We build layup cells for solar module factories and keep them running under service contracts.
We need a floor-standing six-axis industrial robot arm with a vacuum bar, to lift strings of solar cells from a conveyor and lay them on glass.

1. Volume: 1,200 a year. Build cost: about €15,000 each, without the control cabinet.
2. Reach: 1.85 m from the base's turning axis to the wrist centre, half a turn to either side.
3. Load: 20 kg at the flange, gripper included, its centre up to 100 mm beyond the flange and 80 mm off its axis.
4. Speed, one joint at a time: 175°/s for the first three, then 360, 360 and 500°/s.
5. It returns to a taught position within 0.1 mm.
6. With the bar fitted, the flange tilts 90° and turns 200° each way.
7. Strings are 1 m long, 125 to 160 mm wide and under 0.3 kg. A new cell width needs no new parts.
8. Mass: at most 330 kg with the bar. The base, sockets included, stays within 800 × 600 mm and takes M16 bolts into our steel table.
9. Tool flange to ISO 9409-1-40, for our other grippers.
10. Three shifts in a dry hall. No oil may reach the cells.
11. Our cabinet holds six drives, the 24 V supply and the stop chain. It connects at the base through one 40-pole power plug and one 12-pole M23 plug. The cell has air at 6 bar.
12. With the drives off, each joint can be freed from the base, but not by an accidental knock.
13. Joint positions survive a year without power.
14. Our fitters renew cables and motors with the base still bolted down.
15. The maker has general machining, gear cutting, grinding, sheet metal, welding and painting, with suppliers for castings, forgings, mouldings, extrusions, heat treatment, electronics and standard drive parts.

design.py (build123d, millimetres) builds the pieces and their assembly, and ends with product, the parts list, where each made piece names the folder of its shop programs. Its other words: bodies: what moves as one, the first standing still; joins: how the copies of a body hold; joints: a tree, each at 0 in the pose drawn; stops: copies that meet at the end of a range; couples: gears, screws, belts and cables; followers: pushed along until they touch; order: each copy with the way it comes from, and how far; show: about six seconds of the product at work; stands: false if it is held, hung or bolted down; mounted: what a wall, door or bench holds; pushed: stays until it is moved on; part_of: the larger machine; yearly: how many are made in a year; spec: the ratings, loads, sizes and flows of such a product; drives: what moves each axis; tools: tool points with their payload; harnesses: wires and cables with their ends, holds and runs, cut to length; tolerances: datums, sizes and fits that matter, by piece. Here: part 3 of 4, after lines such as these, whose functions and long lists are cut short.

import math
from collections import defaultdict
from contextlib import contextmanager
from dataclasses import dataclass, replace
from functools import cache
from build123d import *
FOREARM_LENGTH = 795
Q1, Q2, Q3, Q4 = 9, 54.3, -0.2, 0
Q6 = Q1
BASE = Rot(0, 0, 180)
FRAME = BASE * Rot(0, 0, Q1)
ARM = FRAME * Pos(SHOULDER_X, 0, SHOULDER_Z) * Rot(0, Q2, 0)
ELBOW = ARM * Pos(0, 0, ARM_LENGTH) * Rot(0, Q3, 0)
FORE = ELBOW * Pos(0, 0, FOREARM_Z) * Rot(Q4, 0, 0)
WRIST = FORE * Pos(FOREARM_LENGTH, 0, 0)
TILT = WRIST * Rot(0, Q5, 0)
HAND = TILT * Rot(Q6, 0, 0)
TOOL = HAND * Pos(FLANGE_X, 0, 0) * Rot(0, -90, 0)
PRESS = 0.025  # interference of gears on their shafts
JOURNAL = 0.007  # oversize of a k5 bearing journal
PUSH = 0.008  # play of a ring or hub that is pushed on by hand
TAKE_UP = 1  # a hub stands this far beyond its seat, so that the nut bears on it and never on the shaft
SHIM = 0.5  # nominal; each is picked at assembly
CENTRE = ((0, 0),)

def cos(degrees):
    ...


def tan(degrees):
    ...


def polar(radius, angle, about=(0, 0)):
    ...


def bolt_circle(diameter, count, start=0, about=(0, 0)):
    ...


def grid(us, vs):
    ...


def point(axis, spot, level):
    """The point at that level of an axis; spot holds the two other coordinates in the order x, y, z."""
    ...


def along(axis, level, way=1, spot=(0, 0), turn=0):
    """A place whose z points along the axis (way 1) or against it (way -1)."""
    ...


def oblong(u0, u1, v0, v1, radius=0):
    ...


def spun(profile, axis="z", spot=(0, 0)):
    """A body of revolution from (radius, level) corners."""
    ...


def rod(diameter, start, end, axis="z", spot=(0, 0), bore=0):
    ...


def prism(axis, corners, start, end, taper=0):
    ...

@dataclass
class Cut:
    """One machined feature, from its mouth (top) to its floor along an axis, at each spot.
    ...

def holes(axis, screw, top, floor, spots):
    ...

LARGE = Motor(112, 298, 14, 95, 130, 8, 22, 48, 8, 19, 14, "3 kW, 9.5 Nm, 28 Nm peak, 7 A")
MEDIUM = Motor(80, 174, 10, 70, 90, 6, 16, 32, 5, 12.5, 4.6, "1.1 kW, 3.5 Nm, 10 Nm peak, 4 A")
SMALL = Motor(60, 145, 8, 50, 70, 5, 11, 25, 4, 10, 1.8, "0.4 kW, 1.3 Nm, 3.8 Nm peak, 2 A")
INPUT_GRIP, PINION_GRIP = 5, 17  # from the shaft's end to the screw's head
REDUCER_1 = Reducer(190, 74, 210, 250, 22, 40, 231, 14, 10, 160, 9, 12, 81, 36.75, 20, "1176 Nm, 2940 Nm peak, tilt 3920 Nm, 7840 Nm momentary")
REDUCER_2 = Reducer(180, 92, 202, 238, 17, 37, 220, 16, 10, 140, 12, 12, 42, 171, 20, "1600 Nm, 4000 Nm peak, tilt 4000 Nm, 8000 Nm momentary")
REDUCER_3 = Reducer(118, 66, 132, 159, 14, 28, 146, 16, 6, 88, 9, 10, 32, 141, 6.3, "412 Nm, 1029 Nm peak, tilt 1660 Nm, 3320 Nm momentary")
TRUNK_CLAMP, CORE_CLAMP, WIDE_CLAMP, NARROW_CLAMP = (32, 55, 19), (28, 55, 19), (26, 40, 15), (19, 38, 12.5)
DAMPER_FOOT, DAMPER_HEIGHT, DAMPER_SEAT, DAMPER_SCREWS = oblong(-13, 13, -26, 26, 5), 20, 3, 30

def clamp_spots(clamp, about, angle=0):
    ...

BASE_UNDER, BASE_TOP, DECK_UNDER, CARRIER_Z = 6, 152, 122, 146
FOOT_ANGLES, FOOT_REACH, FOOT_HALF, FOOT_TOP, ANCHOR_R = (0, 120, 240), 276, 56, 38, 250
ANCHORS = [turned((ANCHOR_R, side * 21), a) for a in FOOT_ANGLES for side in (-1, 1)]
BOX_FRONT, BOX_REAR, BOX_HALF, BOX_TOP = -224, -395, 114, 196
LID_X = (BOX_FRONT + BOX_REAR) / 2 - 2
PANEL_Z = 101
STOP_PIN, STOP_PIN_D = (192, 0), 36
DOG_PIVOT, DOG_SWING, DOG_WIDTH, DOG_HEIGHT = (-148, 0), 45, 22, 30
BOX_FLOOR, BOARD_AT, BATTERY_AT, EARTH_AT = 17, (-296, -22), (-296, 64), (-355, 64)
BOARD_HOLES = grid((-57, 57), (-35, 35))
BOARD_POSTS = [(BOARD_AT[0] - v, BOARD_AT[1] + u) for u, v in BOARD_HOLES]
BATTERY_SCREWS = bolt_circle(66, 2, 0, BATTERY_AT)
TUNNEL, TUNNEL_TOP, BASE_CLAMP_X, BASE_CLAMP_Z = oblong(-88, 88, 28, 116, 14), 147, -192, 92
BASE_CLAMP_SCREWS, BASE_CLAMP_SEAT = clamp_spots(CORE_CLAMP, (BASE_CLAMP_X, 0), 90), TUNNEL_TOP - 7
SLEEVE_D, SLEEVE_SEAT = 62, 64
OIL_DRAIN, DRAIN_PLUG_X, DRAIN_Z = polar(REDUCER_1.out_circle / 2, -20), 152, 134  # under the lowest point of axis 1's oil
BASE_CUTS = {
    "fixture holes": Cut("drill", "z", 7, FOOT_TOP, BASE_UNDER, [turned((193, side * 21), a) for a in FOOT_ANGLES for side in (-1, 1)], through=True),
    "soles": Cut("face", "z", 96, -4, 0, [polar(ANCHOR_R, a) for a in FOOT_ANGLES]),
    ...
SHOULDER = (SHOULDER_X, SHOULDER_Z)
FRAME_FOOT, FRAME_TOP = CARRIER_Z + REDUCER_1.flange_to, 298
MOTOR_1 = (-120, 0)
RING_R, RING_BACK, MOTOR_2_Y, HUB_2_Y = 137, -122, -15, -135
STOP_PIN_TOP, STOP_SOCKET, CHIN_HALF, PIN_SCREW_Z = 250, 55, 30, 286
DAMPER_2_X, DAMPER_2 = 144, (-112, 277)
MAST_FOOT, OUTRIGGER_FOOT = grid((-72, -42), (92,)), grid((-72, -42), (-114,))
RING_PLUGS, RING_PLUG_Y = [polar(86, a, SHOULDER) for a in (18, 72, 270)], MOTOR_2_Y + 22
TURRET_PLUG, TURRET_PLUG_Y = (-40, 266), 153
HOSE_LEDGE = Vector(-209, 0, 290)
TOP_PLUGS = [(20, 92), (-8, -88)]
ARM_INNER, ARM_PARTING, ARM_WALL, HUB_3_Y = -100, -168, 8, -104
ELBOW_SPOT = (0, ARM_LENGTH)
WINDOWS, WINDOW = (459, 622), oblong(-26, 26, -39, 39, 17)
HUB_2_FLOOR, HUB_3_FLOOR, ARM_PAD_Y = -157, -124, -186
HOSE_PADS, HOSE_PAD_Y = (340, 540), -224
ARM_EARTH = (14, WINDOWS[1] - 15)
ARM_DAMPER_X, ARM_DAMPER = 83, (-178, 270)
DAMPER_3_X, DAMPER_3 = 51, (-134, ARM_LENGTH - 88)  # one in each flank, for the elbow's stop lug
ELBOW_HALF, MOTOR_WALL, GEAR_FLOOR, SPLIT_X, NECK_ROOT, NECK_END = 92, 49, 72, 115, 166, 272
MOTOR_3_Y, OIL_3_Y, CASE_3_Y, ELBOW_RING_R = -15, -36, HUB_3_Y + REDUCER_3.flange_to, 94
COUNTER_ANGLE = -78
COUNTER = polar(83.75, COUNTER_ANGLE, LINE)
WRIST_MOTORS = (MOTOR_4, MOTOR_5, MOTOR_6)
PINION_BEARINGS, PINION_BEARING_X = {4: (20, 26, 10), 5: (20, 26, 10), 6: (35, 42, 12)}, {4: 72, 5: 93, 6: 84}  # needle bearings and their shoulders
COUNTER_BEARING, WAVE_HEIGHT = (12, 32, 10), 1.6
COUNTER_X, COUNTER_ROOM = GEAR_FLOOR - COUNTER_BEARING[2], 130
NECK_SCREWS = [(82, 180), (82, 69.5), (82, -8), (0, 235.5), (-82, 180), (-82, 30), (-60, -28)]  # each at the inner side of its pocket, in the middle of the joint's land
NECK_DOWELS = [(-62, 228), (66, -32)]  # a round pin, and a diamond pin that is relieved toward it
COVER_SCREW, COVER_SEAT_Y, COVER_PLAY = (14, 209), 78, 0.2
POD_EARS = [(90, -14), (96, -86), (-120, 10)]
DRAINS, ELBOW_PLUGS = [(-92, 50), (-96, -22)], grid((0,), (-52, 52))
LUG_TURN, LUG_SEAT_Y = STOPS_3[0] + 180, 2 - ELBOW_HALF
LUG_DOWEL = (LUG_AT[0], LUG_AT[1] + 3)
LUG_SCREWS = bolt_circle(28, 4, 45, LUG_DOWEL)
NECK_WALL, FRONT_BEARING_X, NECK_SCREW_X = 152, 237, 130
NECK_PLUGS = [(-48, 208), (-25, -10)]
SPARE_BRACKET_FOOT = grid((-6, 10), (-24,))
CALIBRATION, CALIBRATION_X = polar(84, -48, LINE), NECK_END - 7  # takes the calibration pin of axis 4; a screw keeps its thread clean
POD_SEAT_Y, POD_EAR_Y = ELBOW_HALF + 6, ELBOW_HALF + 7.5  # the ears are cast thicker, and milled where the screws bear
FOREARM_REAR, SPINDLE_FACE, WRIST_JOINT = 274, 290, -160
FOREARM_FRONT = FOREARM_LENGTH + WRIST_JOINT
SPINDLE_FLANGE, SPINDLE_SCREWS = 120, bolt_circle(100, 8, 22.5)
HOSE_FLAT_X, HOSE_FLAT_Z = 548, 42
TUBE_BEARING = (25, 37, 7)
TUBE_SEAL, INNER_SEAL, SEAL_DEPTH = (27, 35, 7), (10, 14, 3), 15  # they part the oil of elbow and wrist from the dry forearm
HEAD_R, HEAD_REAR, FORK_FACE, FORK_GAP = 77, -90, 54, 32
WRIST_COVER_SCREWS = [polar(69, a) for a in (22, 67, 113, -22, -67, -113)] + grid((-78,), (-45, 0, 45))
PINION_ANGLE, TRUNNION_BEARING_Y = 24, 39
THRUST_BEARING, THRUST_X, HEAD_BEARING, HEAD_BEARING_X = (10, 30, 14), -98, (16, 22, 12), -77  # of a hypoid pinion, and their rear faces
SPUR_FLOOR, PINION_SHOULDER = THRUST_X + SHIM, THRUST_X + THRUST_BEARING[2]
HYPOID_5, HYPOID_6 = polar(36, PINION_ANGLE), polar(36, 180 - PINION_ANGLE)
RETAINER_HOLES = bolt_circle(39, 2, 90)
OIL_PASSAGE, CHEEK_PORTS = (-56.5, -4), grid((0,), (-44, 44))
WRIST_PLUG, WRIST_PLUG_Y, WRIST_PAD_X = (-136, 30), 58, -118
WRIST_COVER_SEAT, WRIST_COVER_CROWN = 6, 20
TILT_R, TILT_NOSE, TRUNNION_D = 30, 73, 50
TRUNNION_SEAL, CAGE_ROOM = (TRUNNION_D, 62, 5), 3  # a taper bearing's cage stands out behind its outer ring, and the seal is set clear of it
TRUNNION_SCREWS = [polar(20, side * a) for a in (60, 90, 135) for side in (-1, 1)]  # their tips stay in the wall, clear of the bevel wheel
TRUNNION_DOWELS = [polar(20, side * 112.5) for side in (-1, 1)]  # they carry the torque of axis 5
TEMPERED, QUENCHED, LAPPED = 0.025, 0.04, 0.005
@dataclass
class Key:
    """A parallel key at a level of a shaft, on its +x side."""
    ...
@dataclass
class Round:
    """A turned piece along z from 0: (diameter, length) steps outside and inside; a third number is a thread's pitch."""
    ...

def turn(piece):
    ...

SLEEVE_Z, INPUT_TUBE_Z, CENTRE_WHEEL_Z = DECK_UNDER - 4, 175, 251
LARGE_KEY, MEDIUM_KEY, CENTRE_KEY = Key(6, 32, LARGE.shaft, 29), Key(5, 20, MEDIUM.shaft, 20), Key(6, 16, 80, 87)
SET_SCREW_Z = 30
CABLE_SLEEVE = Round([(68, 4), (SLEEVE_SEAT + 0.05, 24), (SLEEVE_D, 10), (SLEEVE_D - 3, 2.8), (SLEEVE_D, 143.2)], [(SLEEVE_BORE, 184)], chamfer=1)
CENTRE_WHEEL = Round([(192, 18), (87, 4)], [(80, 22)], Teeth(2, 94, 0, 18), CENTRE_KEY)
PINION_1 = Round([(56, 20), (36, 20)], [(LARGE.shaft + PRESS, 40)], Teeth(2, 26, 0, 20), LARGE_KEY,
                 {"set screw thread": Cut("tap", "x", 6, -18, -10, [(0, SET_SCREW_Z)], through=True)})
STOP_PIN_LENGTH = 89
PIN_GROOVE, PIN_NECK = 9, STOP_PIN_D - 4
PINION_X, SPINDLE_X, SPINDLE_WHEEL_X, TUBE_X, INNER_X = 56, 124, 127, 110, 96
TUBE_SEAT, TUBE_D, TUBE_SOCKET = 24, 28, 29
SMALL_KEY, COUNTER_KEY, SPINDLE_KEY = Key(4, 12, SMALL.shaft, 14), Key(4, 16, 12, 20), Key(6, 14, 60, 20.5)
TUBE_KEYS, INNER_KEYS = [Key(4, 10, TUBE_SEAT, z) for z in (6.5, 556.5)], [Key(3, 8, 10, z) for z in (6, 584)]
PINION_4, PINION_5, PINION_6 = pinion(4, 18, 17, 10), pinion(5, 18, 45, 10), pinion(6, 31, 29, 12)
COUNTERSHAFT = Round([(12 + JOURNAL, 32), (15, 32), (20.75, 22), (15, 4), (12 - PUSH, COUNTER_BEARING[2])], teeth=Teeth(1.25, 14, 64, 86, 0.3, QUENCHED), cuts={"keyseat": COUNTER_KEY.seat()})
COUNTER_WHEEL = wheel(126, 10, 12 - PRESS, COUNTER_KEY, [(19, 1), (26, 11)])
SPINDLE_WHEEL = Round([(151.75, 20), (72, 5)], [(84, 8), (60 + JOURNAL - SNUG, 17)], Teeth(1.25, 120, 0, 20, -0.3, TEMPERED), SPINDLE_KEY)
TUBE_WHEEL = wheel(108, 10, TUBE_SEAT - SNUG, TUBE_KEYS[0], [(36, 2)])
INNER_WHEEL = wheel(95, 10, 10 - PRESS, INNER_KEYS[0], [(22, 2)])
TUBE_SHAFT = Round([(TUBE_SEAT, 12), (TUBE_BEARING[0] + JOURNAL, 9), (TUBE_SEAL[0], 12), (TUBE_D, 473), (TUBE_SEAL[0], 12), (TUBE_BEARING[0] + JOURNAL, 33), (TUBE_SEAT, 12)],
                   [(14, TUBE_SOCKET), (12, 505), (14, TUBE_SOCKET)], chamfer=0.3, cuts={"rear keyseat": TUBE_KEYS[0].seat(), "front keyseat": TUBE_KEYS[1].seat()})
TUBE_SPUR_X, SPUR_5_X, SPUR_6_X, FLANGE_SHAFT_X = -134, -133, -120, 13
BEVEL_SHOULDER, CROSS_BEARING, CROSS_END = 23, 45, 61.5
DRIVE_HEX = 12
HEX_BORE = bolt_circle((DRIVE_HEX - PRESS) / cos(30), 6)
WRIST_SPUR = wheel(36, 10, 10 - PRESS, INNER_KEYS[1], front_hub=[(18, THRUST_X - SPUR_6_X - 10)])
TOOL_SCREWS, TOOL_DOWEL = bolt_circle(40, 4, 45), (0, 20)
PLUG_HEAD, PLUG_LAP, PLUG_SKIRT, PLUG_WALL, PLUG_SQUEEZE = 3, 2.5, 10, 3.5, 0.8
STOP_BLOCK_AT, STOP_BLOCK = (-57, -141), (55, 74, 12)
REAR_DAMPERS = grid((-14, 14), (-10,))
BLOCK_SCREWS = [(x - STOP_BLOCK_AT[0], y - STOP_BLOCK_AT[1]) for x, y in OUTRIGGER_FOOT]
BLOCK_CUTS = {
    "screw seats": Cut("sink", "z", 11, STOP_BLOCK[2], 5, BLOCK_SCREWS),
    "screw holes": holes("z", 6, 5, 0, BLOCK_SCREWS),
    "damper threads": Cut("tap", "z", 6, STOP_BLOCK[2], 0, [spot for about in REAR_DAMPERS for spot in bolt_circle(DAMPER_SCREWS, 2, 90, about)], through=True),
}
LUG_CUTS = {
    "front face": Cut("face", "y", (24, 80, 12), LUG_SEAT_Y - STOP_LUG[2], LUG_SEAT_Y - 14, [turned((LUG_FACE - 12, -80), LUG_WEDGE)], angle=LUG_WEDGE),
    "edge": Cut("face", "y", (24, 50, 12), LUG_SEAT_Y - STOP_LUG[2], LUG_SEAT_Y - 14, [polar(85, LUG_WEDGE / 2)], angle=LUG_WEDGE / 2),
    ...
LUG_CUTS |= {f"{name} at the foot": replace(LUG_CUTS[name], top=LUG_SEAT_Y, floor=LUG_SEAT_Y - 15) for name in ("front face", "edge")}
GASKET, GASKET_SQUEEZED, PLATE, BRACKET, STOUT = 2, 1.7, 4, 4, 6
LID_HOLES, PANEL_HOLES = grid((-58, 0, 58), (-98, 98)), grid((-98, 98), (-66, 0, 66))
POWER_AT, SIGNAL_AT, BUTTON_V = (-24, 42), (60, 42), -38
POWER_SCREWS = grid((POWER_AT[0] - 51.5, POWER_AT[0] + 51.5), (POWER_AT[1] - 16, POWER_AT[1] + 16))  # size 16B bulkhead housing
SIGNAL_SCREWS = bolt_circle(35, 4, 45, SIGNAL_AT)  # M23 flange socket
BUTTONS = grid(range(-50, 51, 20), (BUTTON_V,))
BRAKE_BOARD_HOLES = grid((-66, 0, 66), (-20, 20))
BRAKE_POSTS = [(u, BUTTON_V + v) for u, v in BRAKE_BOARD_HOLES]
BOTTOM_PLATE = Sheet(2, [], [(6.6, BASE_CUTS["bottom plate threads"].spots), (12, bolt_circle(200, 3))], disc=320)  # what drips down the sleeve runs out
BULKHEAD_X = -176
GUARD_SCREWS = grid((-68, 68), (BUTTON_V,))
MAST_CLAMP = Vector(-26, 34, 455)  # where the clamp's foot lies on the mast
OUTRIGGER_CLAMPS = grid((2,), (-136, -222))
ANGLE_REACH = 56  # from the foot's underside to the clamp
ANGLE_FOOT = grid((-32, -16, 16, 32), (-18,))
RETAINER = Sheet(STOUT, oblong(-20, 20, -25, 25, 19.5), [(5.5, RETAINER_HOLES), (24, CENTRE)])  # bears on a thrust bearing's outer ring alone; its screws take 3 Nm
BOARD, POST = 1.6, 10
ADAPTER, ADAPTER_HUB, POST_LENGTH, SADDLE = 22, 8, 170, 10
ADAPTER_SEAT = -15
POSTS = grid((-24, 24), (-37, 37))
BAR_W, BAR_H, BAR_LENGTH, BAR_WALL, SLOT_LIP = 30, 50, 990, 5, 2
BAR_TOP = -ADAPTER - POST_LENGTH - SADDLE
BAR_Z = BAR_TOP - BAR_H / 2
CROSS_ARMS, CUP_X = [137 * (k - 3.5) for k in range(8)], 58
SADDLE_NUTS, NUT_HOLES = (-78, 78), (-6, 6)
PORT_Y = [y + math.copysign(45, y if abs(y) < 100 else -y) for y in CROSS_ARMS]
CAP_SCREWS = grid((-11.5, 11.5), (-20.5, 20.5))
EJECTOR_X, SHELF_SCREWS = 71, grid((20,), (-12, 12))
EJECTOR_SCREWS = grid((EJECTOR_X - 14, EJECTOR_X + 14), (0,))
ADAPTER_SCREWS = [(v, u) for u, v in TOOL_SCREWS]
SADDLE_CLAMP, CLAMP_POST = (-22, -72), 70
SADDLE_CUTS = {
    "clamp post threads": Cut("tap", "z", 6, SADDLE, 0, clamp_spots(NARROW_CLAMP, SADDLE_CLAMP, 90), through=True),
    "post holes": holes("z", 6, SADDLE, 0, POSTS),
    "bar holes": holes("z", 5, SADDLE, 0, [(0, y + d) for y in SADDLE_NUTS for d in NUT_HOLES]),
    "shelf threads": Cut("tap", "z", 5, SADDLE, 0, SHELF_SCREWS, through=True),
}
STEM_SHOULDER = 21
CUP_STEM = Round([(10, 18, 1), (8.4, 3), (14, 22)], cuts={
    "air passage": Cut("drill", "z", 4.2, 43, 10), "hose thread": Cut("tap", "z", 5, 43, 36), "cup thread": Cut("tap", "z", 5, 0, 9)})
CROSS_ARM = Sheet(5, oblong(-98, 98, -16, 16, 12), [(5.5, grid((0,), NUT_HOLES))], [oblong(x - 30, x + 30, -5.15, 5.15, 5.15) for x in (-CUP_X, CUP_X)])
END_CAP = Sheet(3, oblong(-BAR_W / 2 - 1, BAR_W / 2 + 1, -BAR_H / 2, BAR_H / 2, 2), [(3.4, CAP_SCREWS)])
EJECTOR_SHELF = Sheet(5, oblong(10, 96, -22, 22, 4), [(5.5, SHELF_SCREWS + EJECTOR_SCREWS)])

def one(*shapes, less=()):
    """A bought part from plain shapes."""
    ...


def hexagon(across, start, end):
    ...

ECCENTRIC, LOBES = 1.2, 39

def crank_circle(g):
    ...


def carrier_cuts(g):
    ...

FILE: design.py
def reducer_carrier(g):
    posts = [rod(0.11 * g.carrier, 0.3 * g.length, 0.7 * g.length, "z", spot) for spot in bolt_circle(crank_circle(g), 3, 60)]
    cranks = [rod(0.08 * g.carrier, 0.33 * g.length, g.length, "z", spot) for spot in bolt_circle(crank_circle(g), 3)]
    ways = [*Cut("seat", "z", SLEEVE_D + 0.4, 0, 0.4 * g.length).solids(), rod(12, 0, 0.33 * g.length, "z", OIL_DRAIN)] if g is REDUCER_1 else []
    return one(rod(g.carrier, 0, 0.33 * g.length), rod(g.carrier, 0.63 * g.length, 0.8 * g.length, bore=g.bore), *posts,
               less=[*cranks, *ways, rod(6, 0, 8.5, "z", g.out_dowel()), *carrier_cuts(g)["output threads"].solids()])


def reducer_disc(g):
    mean = 0.4825 * g.carrier - 2 * ECCENTRIC
    rim = lambda k: Vector(*polar(mean + (ECCENTRIC if k % 2 else -ECCENTRIC), 180 * k / LOBES))
    lobes = Face(Wire([Edge.make_three_point_arc(rim(k), rim(k + 1), rim(k + 2)) for k in range(0, 2 * LOBES, 2)]))
    return one(Solid.extrude(lobes, (0, 0, 0.13 * g.length)),
               less=[rod(g.bore + 4, 0, g.length), *(rod(0.11 * g.carrier + 3 * ECCENTRIC, 0, g.length, "z", spot) for spot in bolt_circle(crank_circle(g), 6))])


def reducer_crank(g):
    cams = [rod(0.11 * g.carrier + 3 * ECCENTRIC, z * g.length, (z + 0.13) * g.length, "z", (side * ECCENTRIC, 0)) for z, side in ((0.35, 1), (0.485, -1))]
    return one(rod(0.08 * g.carrier, 0.33 * g.length, 0.9 * g.length), *cams, rod(crank_circle(g) - g.bore + 0.6, 0.83 * g.length, 0.98 * g.length))


def input_gear(g, motor, key):
    end, nose = motor.shaft_length, motor.shaft_length + INPUT_GRIP
    return one(rod(g.bore - 1, 8, end), rod(g.bore - 6, end, nose),
               less=[*Cut("seat", "z", motor.shaft + PUSH, 8, end).solids(), key.way(0, end), *holes("z", motor.end_screw, nose, end, CENTRE).solids()])


def input_tube():
    return turn(Round([(80, 47), (88, 29), (80 + PRESS, 22), (80 + JOURNAL, 10)], [(66, 108)], cuts={"keyseat": CENTRE_KEY.seat()}))


PINION_THREAD = 10  # behind its spur


def hypoid_key(spur_x):
    return Key(3, 18, 10, spur_x + 12)


def hypoid_pinion(spur_x):
    """Thread, spur seat, journal, needle race, and a head that passes the needles."""
    tail, step, seat, journal, race = spur_x - PINION_THREAD, spur_x + TAKE_UP, (10 - PRESS - PUSH) / 2, (10 + JOURNAL) / 2, HEAD_BEARING[0] / 2
    return one(spun([(0, tail), (3.2, tail), (4, tail + 0.8), (4, step), (seat - 0.4, step), (seat, step + 0.4), (seat, THRUST_X), (journal, THRUST_X + 0.5), (journal, PINION_SHOULDER),
                     (race, PINION_SHOULDER), (race, -61), (race - 0.2, -59), (6.5, -43), (0, -43)]), less=hypoid_key(spur_x).seat().solids())


def pinion_nut():
    return one(spun([(0, 0), (8.95, 0), (8.95, 1.2), (6, 2.6), (0, 2.6)]), hexagon(13, 0, 8), less=[rod(8, 0, 8)])


HYPOID_RIM = [(42.5, 39.8), (60, 41.1), (60, 52), (44, 62)]


def hypoid_wheel_5():
    return one(spun([(8, 54), (12, 54), (12.49, 54.5), (12.49, 57), (42.5, 57), *HYPOID_RIM, (8, 62)], "y"), less=[*holes("y", 4, 62, 57, TRUNNION_SCREWS).solids(), *(rod(5, 57, 62, "y", spot) for spot in TRUNNION_DOWELS)])


def hypoid_wheel_6():
    hub = CROSS_BEARING + 10
    return one(spun([(4.1, hub), (9.5, hub), (9.5, 58), (42.5, 58), *HYPOID_RIM, (14, 62), (14, CROSS_END + 5), (8.96, CROSS_END + 5), (4.1, CROSS_END + 0.14)]),
               less=[prism("z", HEX_BORE, hub, CROSS_END + 0.5)])


BEVEL_MODULE, BEVEL_TOE = 2.5, 0.67


@dataclass(frozen=True)
class Bevel:
    """A gear of the ground bevel pair of axis 6, with the apex of its cones at the origin."""

    count: int
    mate: int
    shift: float
    outside: float

    @property
    def cone(self):
        return math.atan2(self.count, self.mate)

    def corner(self, height, share=1):
        """(radius, level) at a height in modules over the pitch cone, at the heel or drawn in toward the apex."""
        size = share * BEVEL_MODULE
        return size * (self.count / 2 + height * math.cos(self.cone)), size * (self.mate / 2 - height * math.sin(self.cone))

    def rim(self):
        """The blank from the toe's root over the tips to the heel's root; the heel's tips are turned off."""
        root, tip = self.shift - 1.35, self.shift + 1
        turned_off = (self.outside / BEVEL_MODULE - self.count) / 2 / math.cos(self.cone)
        return [self.corner(root, BEVEL_TOE), self.corner(tip, BEVEL_TOE), self.corner(tip, self.outside / 2 / self.corner(tip)[0]), self.corner(turned_off), self.corner(root)]

    def flank(self, height, side):
        """A point of a gap's flank, a spherical involute, in the plane that touches the heel."""
        (r, z), base = self.corner(height), math.asin(math.sin(self.cone) * cos(20))
        involute = lambda a: math.acos(math.cos(a) / math.cos(base)) / math.sin(base) - math.acos(math.tan(base) / math.tan(a))
        half = (math.pi / 2 - 2 * self.shift * tan(20) + LAPPED / BEVEL_MODULE) / self.count - involute(self.cone) + involute(max(math.atan2(r, z), base))
        spot, heel = Vector(*polar(r, side * math.degrees(half)), z), point("y", self.corner(0), 0)
        return spot * (heel.dot(heel) / spot.dot(heel))

    def gaps(self):
        def section(share):
            left, right = ([self.flank(self.shift + h, side) * share for h in (-1.2, -0.7, -0.55, -0.3, 0.1, 0.6, 1.1)] for side in (-1, 1))
            return Wire([Edge.make_line(*left[:2]), Edge.make_spline(left[1:]), Edge.make_three_point_arc(left[-1], point("y", self.corner(self.shift + 1.3, share), 0), right[-1]),
                         Edge.make_spline(right[:0:-1]), Edge.make_line(right[1], right[0]), Edge.make_line(right[0], left[0])])

        gap = Solid.make_loft([section(BEVEL_TOE - 0.08), section(1.05)], ruled=True)
        return [Rot(0, 0, (k + 0.5) * 360 / self.count) * gap for k in range(self.count)]


BEVEL_PINION, BEVEL_WHEEL = Bevel(11, 20, 0.3, 31.6), Bevel(20, 11, -0.3, 51)

def bevel_pinion():
    """In one piece with the cross shaft; its teeth pass the tilt housing's pilot."""
    rim, shoulder, journal, hub = BEVEL_PINION.rim(), CROSS_BEARING - SHIM, (15 + JOURNAL) / 2, CROSS_BEARING + 10
    return one(spun([(0, rim[0][1]), *rim, (10, rim[-1][1]), (10, shoulder - 0.5), (9.7, shoulder), (journal, shoulder), (journal, hub - 0.7), (7.1, hub - 0.3), (0, hub - 0.3)]),
               hexagon(DRIVE_HEX, hub - 1, CROSS_END), less=[*BEVEL_PINION.gaps(), rod(8, CROSS_END - 14, CROSS_END)])


def bevel_wheel():
    rim, back, front = BEVEL_WHEEL.rim(), BEVEL_SHOULDER - SHIM, FLANGE_SHAFT_X - 5
    return one(spun([(4.1, front + 4.86), (8.96, front), (11, front), (12, rim[0][1]), *rim, (rim[-1][0], back - 1), (rim[-1][0] - 1, back), (4.1, back)]),
               less=[*BEVEL_WHEEL.gaps(), prism("z", HEX_BORE, FLANGE_SHAFT_X - 0.5, back)])


def cable_clamp(clamp):
    """A lined saddle clamp round a bundle that runs along y."""
    bore, spacing, height = clamp
    return one(rod(2 * height - 1, -8, 8, "y", (0, height)), prism("z", oblong(-spacing / 2 - 5.5, spacing / 2 + 5.5, -8, 8, 5), 0, 4),
               less=[rod(bore, -9, 9, "y", (0, height)), *holes("z", 6, 4, 0, clamp_spots(clamp, (0, 0))).solids()])


def shoulder_screw():
    return one(rod(10, -13, 0), rod(11.95, 0, DOG_HEIGHT + 0.2), rod(18, DOG_HEIGHT + 0.2, DOG_HEIGHT + 9), less=[hexagon(6, DOG_HEIGHT + 4, DOG_HEIGHT + 9)])


def power_socket():
    return one(prism("z", oblong(-57, 57, -21.5, 21.5, 4), 0, 4), prism("z", oblong(-46, 46, -21, 21, 4), 4, 28), prism("z", oblong(-39, 39, -16, 16, 2), -16, 0),
               *(rod(6, -26, 26, "y", (x, 16)) for x in (-30, 30)),
               less=[prism("z", oblong(-42, 42, -17, 17, 2), 12, 28), *holes("z", 4, 4, 0, grid((-51.5, 51.5), (-16, 16))).solids()])


def signal_socket():
    return one(prism("z", oblong(-16, 16, -16, 16, 3), 0, 3), rod(23, 3, 22), rod(20, -14, 0), less=[rod(19, 10, 22), *holes("z", 3, 3, 0, bolt_circle(35, 4, 45)).solids()])


def button_cap():
    return one(spun([(2, -PLATE - 1), (4.6, -PLATE - 1), (4.6, -PLATE), (4, -PLATE), (4, 0), (6.5, 0), (6, 4, 2), (0, 4), (0, -0.2), (2, -0.2)]))


def board_post(male):
    if male:
        return one(hexagon(5.5, 0, POST), rod(3, -6, 0), less=[rod(3, 3, POST)])
    return one(hexagon(5.5, 0, POST), less=[rod(3, 0, POST)])


def clamp_post():
    return one(hexagon(10, 0, CLAMP_POST), rod(6, -9, 0), less=[rod(6, CLAMP_POST - 14, CLAMP_POST)])


def battery():
    return one(prism("z", oblong(-27, 27, -15, 15, 4), 0, 18), prism("z", oblong(-38, 38, -6, 6, 4), 0, 3), less=holes("z", 3, 3, 0, bolt_circle(66, 2)).solids())


SLOT_NUT_CUTS = {"threads": Cut("tap", "z", 5, 0, 5, grid((0,), NUT_HOLES), through=True)}
EJECTOR_CUTS = {"threads": Cut("tap", "z", 5, 0, 11, grid((-14, 14), (0,)))}


def slot_nut():
    return one(prism("z", oblong(-7.8, 7.8, -12, 12, 1), 0, 5), less=SLOT_NUT_CUTS["threads"].solids())


def suction_cup():
    return one(spun([(1.2, 5), (2.5, 5), (2.5, 0), (5, 0), (5, -5), (10, -9), (5.5, -13), (10.5, -18), (9.5, -18), (4.2, -13), (8, -9), (1.2, -5)]))


def hose_fitting(thread, hose):
    return one(rod(thread, -5, 0), hexagon(hose + 5, 0, 6), rod(hose + 4.5, 6, 16), less=[rod(hose - 1.5, -5, 16)])


def hose_elbow():
    return one(rod(5, -5, 0), hexagon(8, 0, 4), rod(7, 4, 10), rod(9, -5, 15, "y", (0, 10)), less=[rod(2, -5, 10), rod(2.5, -2, 15, "y", (0, 10))])


def ejector():
    return one(prism("z", oblong(-23, 23, -20, 20, 3), 0, 58), prism("y", oblong(-3, 22, 22, 54, 2), 19, 30), prism("z", oblong(-20, 10, -14, 14, 3), 58, 112),
               rod(13, 9, 20, "x", (0, 103)), rod(15, -24, -13, "y", (-5, 90)), less=EJECTOR_CUTS["threads"].solids())


# ---------------------------------------------------------------- where each copy goes, in the order of assembly
# Screws are of class 12.9; they and the nuts on shafts are set with thread locker.
# The flat joints of the oil rooms (neck, spindle, wrist, trunnions, wrist covers) lie on liquid sealant.
PLACES, BODIES, JOINS, ORDER = defaultdict(list), defaultdict(list, base=[]), [], []
BENCH = [ORDER]
BEARINGS = {"61816": (80, 100, 10), "6201": COUNTER_BEARING, "61805": TUBE_BEARING, "3902": (15, 28, 10), "3200": THRUST_BEARING,
            "32012": (60, 95, 23), "32910": (50, 72, 15), "32005": (25, 47, 15)}
MOTORS = {"Large": LARGE, "Medium": MEDIUM, "Small": SMALL}
REDUCERS = {1: REDUCER_1, 2: REDUCER_2, 3: REDUCER_3}


def spot_of(place, x=0, y=0, z=0):
    return [round(v, 4) for v in (place * Pos(x, y, z)).position]


def way_of(place, x=0, y=0, z=1):
    return [round(v, 7) for v in ((place * Pos(x, y, z)).position - place.position).normalized()]


def copy(piece, body, place, into=None, how="press"):
    PLACES[piece].append(place)
    name = f"{piece}-{len(PLACES[piece])}"
    BODIES[body].append(name)
    if into:
        JOINS.append([name, into, how])
    return name


def step(copies, way, travel):
    BENCH[-1].append({"put": copies, "from": way, "travel": travel})


def steer(copies, link, *moves):
    """A step round corners: its moves in a link's frame, from the place outward."""
    BENCH[-1].append({"put": copies, "path": [[math.hypot(*move) * v for v in way_of(link, *move)] for move in moves]})


def put(piece, body, place, into=None, side=1, travel=60, way=None, how="press"):
    """One copy in a step of its own; it comes from a side along its z, unless a way is given."""
    name = copy(piece, body, place, into, how)
    step([name], way or way_of(place, z=side), travel)
    return name


@contextmanager
def group(name, way, travel):
    """A sub-assembly that is built aside and then put in as one."""
    BENCH.append([])
    yield
    steps = BENCH.pop()
    BENCH[-1].append({"group": name, "steps": steps})
    step([f"@{name}"], way, travel)


def screws(size, length, body, link, axis, level, way, spots):
    names = [copy(f"Screw M{size}x{length}", body, link * along(axis, level, way, spot)) for spot in spots]
    step(names, way_of(link * along(axis, 0, way)), length + 10)


def bearing(size, place, housing, shaft, side=1, travel=60):
    """housing and shaft: the body of each ring, and the copy that it is pressed to, if any."""
    rings = [copy(f"Bearing {size} {ring}", body, place, seat) for ring, (body, seat) in (("outer", housing), ("inner", shaft))]
    step(rings, way_of(place, z=side), travel)


def key(size, body, shaft_place, shaft):
    put(f"Key {size.width}x{size.length}", body, shaft_place * Pos(size.floor, 0, size.level), shaft, way=way_of(shaft_place, 1, 0, 0), travel=8)


def plugs(body, link, axis, level, spots, way=1):
    step([copy("Oil plug", body, link * along(axis, level, way, spot)) for spot in spots], way_of(link * along(axis, 0, way)), 20)


def reducer(number, place, housing, case_body, carrier_body, case_turn):
    g, name = REDUCERS[number], f"Reducer {number}"
    case = place * Rot(0, 0, case_turn)
    put("Diamond pin", case_body, case * along("z", g.flange_to + 8, -1, g.case_dowel()), housing)
    parts = [copy(f"{name} case", case_body, case), copy(f"{name} carrier", carrier_body, place)]
    parts += [copy(f"{name} disc", carrier_body, place * Rot(0, 0, a) * Pos(ECCENTRIC, 0, z * g.length)) for a, z in ((0, 0.35), (180, 0.485))]
    parts += [copy(f"{name} crank", carrier_body, place * Pos(*spot)) for spot in bolt_circle(crank_circle(g), 3)]
    with group(f"reducer {number}", way_of(place, z=-1), 160):
        step(parts, way_of(place), 60)
        put(f"O-ring {g.body - 4}", case_body, place * Pos(0, 0, g.flange_to + 6))
    screws(g.case_screw, 25 if g.case_screw == 6 else 35, case_body, case, "z", g.flange_from, -1, g.case_spots())


@contextmanager
def motor(size, number, body, phase=0):
    """A motor takes its gear on the bench, and is then screwed on. Gives the rotor's place and copy."""
    m, place, name = MOTORS[size], MOTOR_PLACES[number], f"{size} motor"
    with group(f"motor {number}", way_of(place, z=-1), 120):
        rotor = copy(f"{name} rotor", f"rotor {number}", place * Rot(0, 0, phase))
        parts = [copy(f"{name} {part}", body, place) for part in ("case", "stator", "brake", "resolver", "lid")]
        parts += [copy(f"{name} bearing", body, place * Pos(0, 0, z * m.length)) for z in (-0.07, -0.65)]
        step([*parts, rotor], way_of(place), 60)
        put(f"O-ring {m.pilot - 4}", body, place * Pos(0, 0, 3))
        yield place * Rot(0, 0, phase), rotor
    screws(m.screw, 25 if m is LARGE else 20, body, place, "z", -m.flange, -1, m.spots())


def in_mesh(line, wheel_turn, driven, driver):
    """The turn of a pinion that stands in the direction line from its wheel."""
    count = driver.teeth.count
    return (line + 180 + (180 + (line - wheel_turn) * driven.teeth.count) / count) % (360 / count)


MOTOR_PLACES = {1: FRAME * along("z", FRAME_TOP, -1, MOTOR_1, -90), 2: FRAME * along("y", MOTOR_2_Y, -1, SHOULDER, 180), 3: ELBOW * along("y", MOTOR_3_Y, -1, turn=90),
                **{n: ELBOW * along("x", MOTOR_WALL, 1, spot) for n, spot in zip((4, 5, 6), WRIST_MOTORS)}}
PANEL = BASE * along("x", BOX_REAR - GASKET_SQUEEZED, -1, (0, PANEL_Z), 180)
BRAKE_BOARD_PLACE = PANEL * Pos(0, BUTTON_V, -POST - BOARD)
MEASUREMENT_PLACE = BASE * along("z", BOX_FLOOR + POST, 1, BOARD_AT, 90)
ELBOW_ANGLE = ELBOW * along("y", -ELBOW_HALF, -1, (121, 138), 180)
HOSE_ANGLE = ELBOW * along("y", -ELBOW_HALF, -1, (121, 210))
SPARE_ANGLE = ELBOW * along("x", NECK_ROOT, 1, (SPARE_BRACKET_FOOT[1][0] + 16, SPARE_BRACKET_FOOT[1][1] - 18), 180)
ON_ANGLE = along("y", 2 * BRACKET, 1, (0, ANGLE_REACH))
CLAMPS = {  # size, body, place of the foot
    "base": (CORE_CLAMP, "base", BASE * along("z", BASE_CLAMP_Z, -1, (BASE_CLAMP_X, 0), 90)),
    "mast": (TRUNK_CLAMP, "frame", FRAME * along("y", MAST_CLAMP.Y, -1, (MAST_CLAMP.X, MAST_CLAMP.Z))),
    **{name: (WIDE_CLAMP, "frame", FRAME * along("z", FRAME_TOP + STOUT, 1, spot)) for name, spot in zip(("inboard", "outboard"), OUTRIGGER_CLAMPS)},
    "lower window": (WIDE_CLAMP, "lower arm", ARM * along("y", ARM_PAD_Y, 1, (0, WINDOWS[0]))),
    "upper window": (WIDE_CLAMP, "lower arm", ARM * along("y", ARM_PAD_Y, 1, (0, WINDOWS[1]))),
    "elbow": (WIDE_CLAMP, "elbow", ELBOW_ANGLE * ON_ANGLE),
    "spare": (NARROW_CLAMP, "elbow", SPARE_ANGLE * ON_ANGLE),
    "turret": (NARROW_CLAMP, "frame", FRAME * Pos(HOSE_LEDGE)),
    "lower hose": (NARROW_CLAMP, "lower arm", ARM * along("y", HOSE_PAD_Y, -1, (0, HOSE_PADS[0]))),
    "upper hose": (NARROW_CLAMP, "lower arm", ARM * along("y", HOSE_PAD_Y, -1, (0, HOSE_PADS[1]))),
    "neck": (NARROW_CLAMP, "elbow", HOSE_ANGLE * ON_ANGLE),
    "wrist": (NARROW_CLAMP, "forearm", FORE * along("z", HOSE_FLAT_Z, 1, (HOSE_FLAT_X, 0), 90)),
    "saddle": (NARROW_CLAMP, "hand", TOOL * along("z", BAR_TOP + SADDLE + CLAMP_POST, 1, SADDLE_CLAMP, 90)),
}
ARM_CLAMPS = ("base", "mast", "inboard", "outboard", "lower window", "upper window", "elbow")
HOSE_CLAMPS = ("turret", "lower hose", "upper hose", "neck", "wrist", "saddle")
CLAMP_COPIES = {}


def clamp(name):
    size, body, place = CLAMPS[name]
    CLAMP_COPIES[name] = copy({TRUNK_CLAMP: "Trunk clamp", CORE_CLAMP: "Core clamp", WIDE_CLAMP: "Wide clamp", NARROW_CLAMP: "Narrow clamp"}[size], body, place)
    spots = clamp_spots(size, (0, 0))
    nuts = lambda level, side: [copy("Clamp nut", body, place * along("z", level, side, spot)) for spot in spots]
    if name == "base":  # reached through the connector box and screwed from above, so that the harness is renewed with the robot in place
        way_out = (0, 0, -12), (-100, 0, 0), (0, 0, 200)
        steer([CLAMP_COPIES[name]], BASE, *way_out)
        for spot in BASE_CLAMP_SCREWS:
            steer([copy("Screw M6x60", body, BASE * Pos(*spot, BASE_CLAMP_SEAT))], BASE, (0, 0, 75), (0, math.copysign(200, spot[1]), 0))
        return steer(nuts(4, 1), BASE, *way_out)
    step([CLAMP_COPIES[name]], way_of(place), 35)
    screws(6, 10 if name in ("mast", "inboard", "outboard") else 12 if name in ("lower hose", "upper hose", "wrist") else 16, body, place, "z", 4, 1, spots)
    if name in ("elbow", "spare", "neck"):
        step(nuts(-BRACKET, -1), way_of(place, z=-1), 12)


def damper(body, place):
    with group(f"damper {len(PLACES['Damper']) + 1}", way_of(place), 25):
        plate = put("Damper plate", body, place)
        put("Damper", body, place, plate, travel=25, how="overmould")
    step([copy("Damper screw", body, place * Pos(*spot, DAMPER_SEAT)) for spot in bolt_circle(DAMPER_SCREWS, 2, 90)], way_of(place), 32)


def fit_axis_1():
    put("Base", "base", BASE)
    put("Diamond pin", "base", BASE * Pos(*REDUCER_1.out_dowel(), CARRIER_Z - 8), "Base-1")
    put("O-ring 14", "base", BASE * Pos(*OIL_DRAIN, CARRIER_Z - 1))
    put("Stop dog", "dog", BASE * along("z", BASE_TOP + 0.05, 1, DOG_PIVOT, 180))
    put("Shoulder screw", "base", BASE * Pos(*DOG_PIVOT, BASE_TOP))
    with group("frame", [0, 0, 1], 120):
        put("Frame", "frame", FRAME)
        put("Sleeve seal", "frame", FRAME * along("z", 293, -1), "Frame-1", travel=130)
        with group("centre wheel", [0, 0, -1], 130):
            tube = put("Reducer 1 input", "centre", FRAME * Pos(0, 0, INPUT_TUBE_Z))
            key(CENTRE_KEY, "centre", FRAME * Pos(0, 0, INPUT_TUBE_Z), tube)
            put("Centre wheel", "centre", FRAME * Pos(0, 0, CENTRE_WHEEL_Z), tube)
            bearing("61816", FRAME * Pos(0, 0, 273), ("frame", "Frame-1"), ("centre", tube))
        reducer(1, BASE * Pos(0, 0, CARRIER_Z), "Frame-1", "frame", "base", Q1)
        put("Stop pin", "frame", FRAME * Pos(*STOP_PIN, STOP_PIN_TOP - STOP_PIN_LENGTH), side=-1)
        put("Stop pin screw", "frame", FRAME * along("y", -PIN_NECK / 2 - 12, -1, (STOP_PIN[0], PIN_SCREW_Z)), travel=20)
    screws(12, 40, "base", BASE, "z", DECK_UNDER, -1, REDUCER_1.out_spots())
    with group("cable sleeve", [0, 0, -1], 320):
        put("Cable sleeve", "base", BASE * Pos(0, 0, SLEEVE_Z), "Base-1")
        put("Sleeve ring", "base", BASE * Pos(0, 0, SLEEVE_Z + sum(CABLE_SLEEVE.necks()[0][1:]) / 2), travel=160)
        for level, side in ((SLEEVE_Z + 14, -1), (SLEEVE_Z + CABLE_SLEEVE.length - 14, 1)):
            put("Guide bush", "base", BASE * along("z", level, side), "Cable sleeve-1", travel=25)
    phase = in_mesh(180, 0, CENTRE_WHEEL, PINION_1)
    with motor("Large", 1, "frame", 90 - phase) as (place, rotor):
        key(LARGE_KEY, "rotor 1", place, rotor)
        hub = FRAME * along("z", CENTRE_WHEEL_Z - 1, 1, MOTOR_1, phase)
        put("Pinion 1", "rotor 1", hub, side=-1)
        put("Set screw", "rotor 1", hub * along("x", -LARGE.shaft / 2 - 6, -1, (0, SET_SCREW_Z)), travel=15)
    plugs("base", BASE, "x", DRAIN_PLUG_X, BASE_CUTS["drain port"].spots)
    plugs("frame", FRAME, "y", TURRET_PLUG_Y, [TURRET_PLUG])
    step([copy("Taper plug", "frame", FRAME * Pos(*spot, FRAME_TOP - 3)) for spot in TOP_PLUGS], [0, 0, 1], 20)
    put("Cable mast", "frame", FRAME * along("z", FRAME_TOP, turn=180), travel=20)
    put("Outrigger", "frame", FRAME * along("z", FRAME_TOP), travel=20)
    screws(6, 12, "frame", FRAME, "z", FRAME_TOP + STOUT, 1, MAST_FOOT)
    block = FRAME * Pos(*STOP_BLOCK_AT, FRAME_TOP + STOUT)
    put("Stop block", "frame", block, travel=20)
    screws(6, 20, "frame", block, "z", BLOCK_CUTS["screw seats"].floor, 1, BLOCK_SCREWS)
    for spot in REAR_DAMPERS:
        damper("frame", block * Pos(*spot, STOP_BLOCK[2]))


def fit_axis_2():
    reducer(2, ARM * along("y", HUB_2_Y), "Frame-1", "frame", "lower arm", -Q2)
    put("Diamond pin", "lower arm", ARM * along("y", HUB_2_Y + 8.5, -1, REDUCER_2.out_dowel()), "Reducer 2 carrier-1")
    plugs("frame", FRAME, "y", RING_PLUG_Y, RING_PLUGS)
    with motor("Large", 2, "frame") as (place, rotor):
        key(LARGE_KEY, "rotor 2", place, rotor)
        put("Reducer 2 input", "rotor 2", place)
        screws(LARGE.end_screw, 20, "rotor 2", place, "z", LARGE.shaft_length + INPUT_GRIP, 1, CENTRE)
    damper("frame", FRAME * along("x", DAMPER_2_X, 1, DAMPER_2))
    put("Lower arm", "lower arm", ARM, way=way_of(ARM, 0, -1, 0), travel=150)
    screws(12, 40, "lower arm", ARM, "y", HUB_2_FLOOR, -1, REDUCER_2.out_spots())
    damper("lower arm", ARM * along("x", ARM_DAMPER_X, 1, ARM_DAMPER))  # for a stop by which the cell may narrow axis 2
    for side in (-1, 1):
        damper("lower arm", ARM * along("x", side * DAMPER_3_X, side, DAMPER_3, 90))


def fit_neck():
    """Axis 4's spindle and forearm, with the shafts of axes 5 and 6 inside."""
    at = lambda x, way=1: FORE * along("x", x, way)
    neck, spindle, tube = ("elbow", "Neck housing-1"), ("forearm", "Spindle-1"), ("tube shaft", "Tube shaft-1")
    put("Neck housing", "elbow", ELBOW)
    screws(6, 10, "elbow", ELBOW, "x", CALIBRATION_X, 1, [CALIBRATION])
    bearing("6201", ELBOW * along("x", NECK_WALL, 1, COUNTER), neck, ("countershaft", None), -1)
    bearing("32012", at(FRONT_BEARING_X), neck, spindle)
    put("Spindle seal", "elbow", at(NECK_END, -1), neck[1], -1)
    with group("forearm", way_of(at(0)), 200):
        put("Forearm", "forearm", FORE)
        put("Spindle", "forearm", at(SPINDLE_X), side=-1)
        screws(8, 20, "forearm", FORE, "x", SPINDLE_FACE - 8, -1, SPINDLE_SCREWS)
    bearing("32012", at(NECK_WALL + 23, -1), neck, spindle, travel=80)
    key(SPINDLE_KEY, "forearm", at(SPINDLE_X), spindle[1])
    put("Spindle wheel", "forearm", at(SPINDLE_WHEEL_X), spindle[1], -1)
    put("Spindle nut", "forearm", at(SPINDLE_X), side=-1)
    put("Tube seal", "forearm", at(SPINDLE_X + SEAL_DEPTH, -1), spindle[1])
    bearing("61805", at(SPINDLE_X), spindle, tube, -1)
    with group("drive shafts", way_of(at(0)), 560):
        put("Tube shaft", "tube shaft", at(TUBE_X))
        for floor in (at(TUBE_X + TUBE_SOCKET, -1), at(TUBE_X + TUBE_SHAFT.length - TUBE_SOCKET)):
            put("Inner seal", "tube shaft", floor, tube[1])
            put("Needle bearing 10", "tube shaft", floor * Pos(0, 0, INNER_SEAL[2]), tube[1])
        inner = put("Inner shaft", "inner shaft", at(INNER_X), travel=600)
    put("Tube seal", "forearm", at(FOREARM_FRONT - SEAL_DEPTH), "Forearm-1")
    bearing("61805", at(FOREARM_FRONT - TUBE_BEARING[2]), ("forearm", "Forearm-1"), tube)
    for size, piece, x, side in ((TUBE_KEYS[0], "Tube wheel", TUBE_X, -1), (TUBE_KEYS[1], "Tube spur", FOREARM_LENGTH + TUBE_SPUR_X, 1)):
        key(size, "tube shaft", at(TUBE_X), tube[1])
        put(piece, "tube shaft", at(x), tube[1], side)
    for size, piece, x, side in ((INNER_KEYS[0], "Inner wheel", INNER_X, -1), (INNER_KEYS[1], "Wrist spur", FOREARM_LENGTH + SPUR_6_X, 1)):
        put("Thrust washer", "inner shaft", at(x + (INNER_WHEEL.length if side < 0 else 0), -side), side=-1)
        key(size, "inner shaft", at(INNER_X), inner)
        put(piece, "inner shaft", at(x), inner, side)


def fit_elbow():
    forward, counter_turn = way_of(ELBOW, 1, 0, 0), in_mesh(COUNTER_ANGLE, 0, SPINDLE_WHEEL, COUNTERSHAFT)
    at = lambda x: ELBOW * along("x", x, 1, COUNTER, counter_turn)
    put("Elbow housing", "elbow", ELBOW)
    (y0, z0), (y1, z1) = NECK_DOWELS
    toward = math.degrees(math.atan2(z0 - z1, y0 - y1))
    step([copy(pin, "elbow", ELBOW * along("x", SPLIT_X - 8, 1, spot, toward), "Elbow housing-1") for pin, spot in zip(("Dowel 6x16", "Diamond pin"), NECK_DOWELS)], forward, 30)
    put("Wave washer", "elbow", at(COUNTER_X - WAVE_HEIGHT))
    for (number, (bore, _, width)), spot in zip(PINION_BEARINGS.items(), WRIST_MOTORS):
        put(f"Needle bearing {bore}", "elbow", ELBOW * along("x", PINION_BEARING_X[number] - width, 1, spot), "Elbow housing-1", -1)
    with group("countershaft", forward, 80):
        shaft = put("Countershaft", "countershaft", at(COUNTER_X))
        key(COUNTER_KEY, "countershaft", at(COUNTER_X), shaft)
        put("Counter wheel", "countershaft", at(GEAR_FLOOR), shaft, -1)
        bearing("6201", at(COUNTER_X), ("elbow", None), ("countershaft", shaft), -1)
    with group("neck", forward, 100):
        fit_neck()
    screws(8, 30, "elbow", ELBOW, "x", NECK_SCREW_X, 1, NECK_SCREWS)
    plugs("elbow", ELBOW, "x", NECK_ROOT - 2, NECK_PLUGS)
    reducer(3, ARM * along("y", HUB_3_Y, 1, ELBOW_SPOT), "Elbow housing-1", "elbow", "lower arm", Q3 + 180)
    put("Diamond pin", "lower arm", ARM * along("y", HUB_3_Y + 8.5, -1, REDUCER_3.out_dowel(ELBOW_SPOT)), "Reducer 3 carrier-1")
    plugs("elbow", ELBOW, "y", MOTOR_3_Y, ELBOW_PLUGS)
    with motor("Medium", 3, "elbow") as (place, rotor):
        key(MEDIUM_KEY, "rotor 3", place, rotor)
        put("Reducer 3 input", "rotor 3", place)
        screws(MEDIUM.end_screw, 16, "rotor 3", place, "z", MEDIUM.shaft_length + INPUT_GRIP, 1, CENTRE)
    phases = {4: in_mesh(70, counter_turn, COUNTER_WHEEL, PINION_4), 5: in_mesh(126, 0, TUBE_WHEEL, PINION_5), 6: in_mesh(54, 0, INNER_WHEEL, PINION_6)}
    for number, phase in phases.items():
        with motor("Small", number, "elbow", phase) as (place, rotor):
            key(SMALL_KEY, f"rotor {number}", place, rotor)
            put(f"Pinion {number}", f"rotor {number}", place * Pos(0, 0, PINION_X - MOTOR_WALL))
            screws(SMALL.end_screw, 25, f"rotor {number}", place, "z", SMALL.shaft_length + PINION_GRIP, 1, CENTRE)
    for place, spots in ((ELBOW_ANGLE, ANGLE_FOOT[2:]), (HOSE_ANGLE, ANGLE_FOOT[:2]), (SPARE_ANGLE, ANGLE_FOOT[2:])):
        put("Cable angle", "elbow", place, travel=15)
        screws(6, 12, "elbow", place, "z", BRACKET, 1, spots)


CROSS = TILT * along("y", 0, -1, turn=(180 - Q6 * BEVEL_WHEEL.count) / BEVEL_PINION.count)


def fit_tilt_housing():
    at = lambda x, way=1: HAND * along("x", x, way)
    housing, shaft = ("tilt", "Tilt housing-1"), ("hand", "Flange shaft-1")
    put("Tilt housing", "tilt", TILT)
    bearing("32005", at(51), housing, shaft)
    put("Flange seal", "tilt", at(TILT_NOSE, -1), housing[1], -1)
    put("Flange shaft", "hand", at(FLANGE_SHAFT_X), travel=80)
    bearing("32005", at(46, -1), housing, shaft, travel=90)
    put("Flange nut", "hand", at(24), side=-1, travel=70)
    put("Bevel shim", "hand", at(BEVEL_SHOULDER, -1), travel=70)  # sets the backlash
    put("Bevel wheel", "hand", at(0), shaft[1], -1)
    put("Wheel screw", "hand", at(FLANGE_SHAFT_X - 5, -1), travel=70)
    put("Sealing cap", "tilt", TILT * along("x", -TILT_R), housing[1], -1)


def fit_trunnion(side):
    """A trunnion lies on its flange under the press, and takes its bearing's inner ring."""
    at = lambda y: TILT * along("y", side * y, side)
    trunnion = put("Trunnion", "tilt", at(TILT_R - 3))
    put("Trunnion shim", "tilt", at(FORK_FACE), side=-1)  # sets the preload
    put("Bearing 32910 inner", "tilt", at(TRUNNION_BEARING_Y), trunnion, -1)
    return trunnion


def fit_wrist():
    fork = ("forearm", "Wrist fork-1")
    put("Wrist fork", "forearm", WRIST)
    for number, spot, line, spur_x in ((5, HYPOID_5, PINION_ANGLE, SPUR_5_X), (6, HYPOID_6, 180 - PINION_ANGLE, SPUR_6_X)):
        body, retainer = f"hypoid {number}", WRIST * along("x", THRUST_X - RETAINER.thickness, 1, spot)
        at = lambda x, way=1: WRIST * along("x", x, way, spot, in_mesh(line, 0, WRIST_SPUR, WRIST_SPUR))
        put("Needle bearing 16", "forearm", at(HEAD_BEARING_X), fork[1], -1, 100)  # by a stepped mandrel, into the empty fork
        put("Pinion shim", "forearm", at(PINION_SHOULDER), side=-1, travel=90)  # 0.2 to 0.8 thick: sets the pinion's depth
        with group(f"hypoid pinion {number}", way_of(WRIST, -1, 0, 0), 130):
            shaft = put(f"Hypoid pinion {number}", body, at(0))
            bearing("3200", at(THRUST_X), ("forearm", None), (body, shaft), -1, 70)
            if number == 5:
                put("Short spacer", body, at(spur_x + WRIST_SPUR.length), side=-1)
            key(hypoid_key(spur_x), body, at(0), shaft)
        put("Bearing retainer", "forearm", retainer, side=-1, travel=80)
        screws(5, 16, "forearm", retainer, "z", 0, -1, RETAINER_HOLES)
        put("Wrist spur", body, at(spur_x), side=-1, travel=80)  # pushed on by hand
        put("Pinion nut", body, at(spur_x, -1), travel=50)  # clamps spur and inner ring to the pinion's shoulder
    with group("tilt housing", way_of(TILT, 1, 0, 0), 130):
        fit_tilt_housing()
    pins = lambda piece, y, into: step([copy(piece, "tilt", TILT * along("y", y, 1, spot), into) for spot in TRUNNION_DOWELS], way_of(TILT, 0, 1, 0), 50)
    pins("Dowel 5x10", TILT_R - 5, "Tilt housing-1")
    for side in (1, -1):
        put("Trunnion seal", "forearm", TILT * along("y", side * (TRUNNION_BEARING_Y - CAGE_ROOM - TRUNNION_SEAL[2]), side), fork[1])  # by a stepped mandrel
        put("Bearing 32910 outer", "forearm", TILT * along("y", side * TRUNNION_BEARING_Y, side), fork[1])
    with group("trunnion", way_of(TILT, 0, 1, 0), 70):
        pins("Spring pin", 52, fit_trunnion(1))
    put("Hypoid wheel 5", "tilt", TILT, way=way_of(TILT, 0, 1, 0))
    screws(4, 40, "tilt", TILT, "y", 62, 1, TRUNNION_SCREWS)
    with group("cross shaft", way_of(CROSS), 70):
        sleeve = ("tilt", fit_trunnion(-1))
        bearing("3902", CROSS * Pos(0, 0, CROSS_BEARING), sleeve, ("cross shaft", "Bevel pinion-1"), -1)
        put("Bevel shim", "cross shaft", CROSS * Pos(0, 0, CROSS_BEARING - SHIM), side=-1)  # sets the pinion's depth
        put("Cross needle bearing", "tilt", CROSS * Pos(0, 0, TILT_R - 3), sleeve[1], -1)
        shaft = put("Bevel pinion", "cross shaft", CROSS, side=-1)
    screws(4, 30, "tilt", TILT, "y", -52, -1, TRUNNION_SCREWS)
    put("Hypoid wheel 6", "cross shaft", CROSS, shaft)  # its screw draws it on
    put("Wheel screw", "cross shaft", CROSS * Pos(0, 0, CROSS_END + 5))
    for roll in (0, 180):
        place = WRIST * Rot(roll, 0, 0) * Pos(0, FORK_FACE, 0)
        put("Wrist cover", "forearm", place, way=way_of(place, 0, 1, 0))
        screws(5, 16, "forearm", place, "y", WRIST_COVER_SEAT, 1, WRIST_COVER_SCREWS)
    for side in (1, -1):
        plugs("forearm", WRIST, "y", side * WRIST_PLUG_Y, [WRIST_PLUG], side)
    step([copy("Taper plug", "forearm", WRIST * along("z", 1 - HEAD_R, -1, spot)) for spot in CHEEK_PORTS], way_of(WRIST, z=-1), 20)

def fit_electrics():
    step([copy("Board post", "base", BASE * Pos(*spot, BOX_FLOOR)) for spot in BOARD_POSTS], [0, 0, 1], 30)
    put("Measurement board", "base", MEASUREMENT_PLACE, travel=200)
    screws(3, 6, "base", MEASUREMENT_PLACE, "z", BOARD, 1, BOARD_HOLES)
    put("Battery", "base", BASE * Pos(*BATTERY_AT, BOX_FLOOR), travel=200)
    screws(3, 10, "base", BASE, "z", BOX_FLOOR + 3, 1, BATTERY_SCREWS)
    put("Earth screw", "base", BASE * Pos(*EARTH_AT, BOX_FLOOR + 0.8), travel=20)
    put("Earth screw", "lower arm", ARM * along("y", ARM_PAD_Y + 0.8, 1, ARM_EARTH), travel=20)
    put("Panel gasket", "base", PANEL * Pos(0, 0, -GASKET_SQUEEZED))
    with group("connector plate", way_of(PANEL), 80):
        plate = put("Connector plate", "base", PANEL)
        put("Power socket", "base", PANEL * Pos(*POWER_AT, PLATE))
        screws(4, 10, "base", PANEL, "z", PLATE + 4, 1, POWER_SCREWS)
        put("Signal socket", "base", PANEL * Pos(*SIGNAL_AT, PLATE))
        screws(3, 8, "base", PANEL, "z", PLATE + 3, 1, SIGNAL_SCREWS)
        step([copy("Button cap", "base", PANEL * Pos(*spot, PLATE), plate, "snap") for spot in BUTTONS], way_of(PANEL), 20)
        put("Button guard", "base", PANEL * Pos(0, 0, PLATE))
        screws(4, 10, "base", PANEL, "z", PLATE + STOUT, 1, GUARD_SCREWS)
        step([copy("Panel post", "base", PANEL * Pos(*spot, -POST)) for spot in BRAKE_POSTS], way_of(PANEL, z=-1), 20)
        screws(3, 8, "base", PANEL, "z", PLATE, 1, BRAKE_POSTS)
        put("Brake board", "base", BRAKE_BOARD_PLACE, side=-1)
        screws(3, 6, "base", BRAKE_BOARD_PLACE, "z", 0, -1, BRAKE_BOARD_HOLES)
    screws(6, 12, "base", PANEL, "z", PLATE, 1, PANEL_HOLES)
    for name in (*ARM_CLAMPS, "spare"):
        clamp(name)
    put("Bulkhead", "base", BASE * along("x", BULKHEAD_X), "Base-1", travel=90)


def fit_stop_lug():
    lug = ELBOW * Rot(0, -LUG_TURN, 0)
    put("Dowel 10x30", "elbow", lug * along("y", LUG_SEAT_Y + 15, -1, LUG_DOWEL), "Elbow housing-1")
    put("Stop lug", "elbow", lug, way=way_of(lug, 0, -1, 0))
    screws(8, 70, "elbow", lug, "y", LUG_CUTS["screw seats"].floor, -1, LUG_SCREWS)


def fit_covers():
    lid = BASE * Pos(LID_X, 0, BOX_TOP + GASKET_SQUEEZED)
    put("Lid gasket", "base", BASE * Pos(LID_X, 0, BOX_TOP))
    put("Base lid", "base", lid)
    screws(6, 12, "base", lid, "z", PLATE, 1, LID_HOLES)
    put("Bottom plate", "base", BASE * Pos(0, 0, 8), side=-1)
    screws(6, 10, "base", BASE, "z", 8, -1, BOTTOM_PLATE.holes[0][1])
    for level in WINDOWS:
        put("Window plug", "lower arm", ARM * along("y", ARM_INNER + PLUG_HEAD, -1, (0, level)), "Lower arm-1", -1, 20)
    put("Elbow cover", "elbow", ELBOW, way=way_of(ELBOW, -1, 0, 0), travel=260)
    for side in (1, -1):
        screws(6, 16, "elbow", ELBOW, "y", side * (COVER_SEAT_Y + 4), side, [COVER_SCREW])
    put("Motor pod", "elbow", ELBOW, way=way_of(ELBOW, 0, 1, 0), travel=200)
    screws(6, 16, "elbow", ELBOW, "y", POD_SEAT_Y, 1, POD_EARS)
    step([copy("Foundation bolt", "base", BASE * Pos(*spot, FOOT_TOP - 2)) for spot in ANCHORS], [0, 0, 1], 160)


ARM_UNDER = BAR_TOP - BAR_H - CROSS_ARM.thickness
STEM_FOOT = BAR_TOP - BAR_H - STEM_SHOULDER
CUPS = grid((-CUP_X, CUP_X), CROSS_ARMS)
PORTS = [TOOL * along("x", side * BAR_W / 2, side, (y, BAR_Z + 6), 90 - 90 * side) for side in (-1, 1) for y in PORT_Y]
SUPPLY_PORT = TOOL * along("x", BAR_W / 2, 1, (0, BAR_Z + 4))
EJECTOR = TOOL * Pos(EJECTOR_X, 0, BAR_TOP + SADDLE + EJECTOR_SHELF.thickness)


def fit_vacuum_bar():
    up, down, end = way_of(TOOL), way_of(TOOL, z=-1), way_of(TOOL, 0, 1, 0)
    with group("adapter", down, 30):
        adapter = put("Tool adapter", "hand", TOOL)
        put("Dowel 6x16", "hand", TOOL * Pos(*TOOL_DOWEL[::-1], -10), adapter)
        step([copy("Tool post", "hand", TOOL * Pos(*spot, -ADAPTER - POST_LENGTH)) for spot in POSTS], down, 20)
        screws(6, 20, "hand", TOOL, "z", ADAPTER_SEAT, 1, POSTS)
    screws(6, 25, "hand", TOOL, "z", ADAPTER_SEAT, -1, ADAPTER_SCREWS)
    with group("vacuum bar", down, 15):
        put("Vacuum bar", "hand", TOOL * Pos(0, 0, BAR_Z))
        for place in [TOOL * Pos(0, y, BAR_TOP - BAR_H + SLOT_LIP) for y in CROSS_ARMS] + [TOOL * along("z", BAR_TOP - SLOT_LIP, -1, (0, y)) for y in SADDLE_NUTS]:
            put("Slot nut", "hand", place, way=end, travel=BAR_LENGTH)
        for side in (-1, 1):  # the caps lie on sealant
            place = TOOL * along("y", side * BAR_LENGTH / 2, side, (0, BAR_Z))
            put("End cap", "hand", place)
            screws(3, 10, "hand", place, "z", END_CAP.thickness, 1, CAP_SCREWS)
        step([copy("Cross arm", "hand", TOOL * Pos(0, y, ARM_UNDER)) for y in CROSS_ARMS], down, 20)
        screws(5, 12, "hand", TOOL, "z", ARM_UNDER, -1, [(0, y + d) for y in CROSS_ARMS for d in NUT_HOLES])
        for ports in (PORTS[:8], PORTS[8:]):
            step([copy("Hose elbow", "hand", place) for place in ports], way_of(ports[0]), 20)
        put("Supply fitting", "hand", SUPPLY_PORT)
        for piece, level, way in (("Cup stem", STEM_FOOT, up), ("Stem nut", ARM_UNDER - 5, down), ("Suction cup", STEM_FOOT, down), ("Hose fitting", STEM_FOOT + CUP_STEM.length, up)):
            step([copy(piece, "hand", TOOL * Pos(*spot, level)) for spot in CUPS], way, 30)
        put("Bar saddle", "hand", TOOL * Pos(0, 0, BAR_TOP))
        screws(5, 16, "hand", TOOL, "z", BAR_TOP + SADDLE, 1, [(0, y + d) for y in SADDLE_NUTS for d in NUT_HOLES])
        step([copy("Clamp post", "hand", TOOL * Pos(*spot, BAR_TOP + SADDLE)) for spot in SADDLE_CUTS["clamp post threads"].spots], up, 20)
        put("Ejector shelf", "hand", TOOL * Pos(0, 0, BAR_TOP + SADDLE))
        screws(5, 12, "hand", EJECTOR * Pos(-EJECTOR_X, 0, 0), "z", 0, 1, SHELF_SCREWS)
        put("Ejector", "hand", EJECTOR)
        screws(5, 12, "hand", TOOL, "z", BAR_TOP + SADDLE, -1, EJECTOR_SCREWS)
    screws(6, 20, "hand", TOOL, "z", BAR_TOP, -1, POSTS)
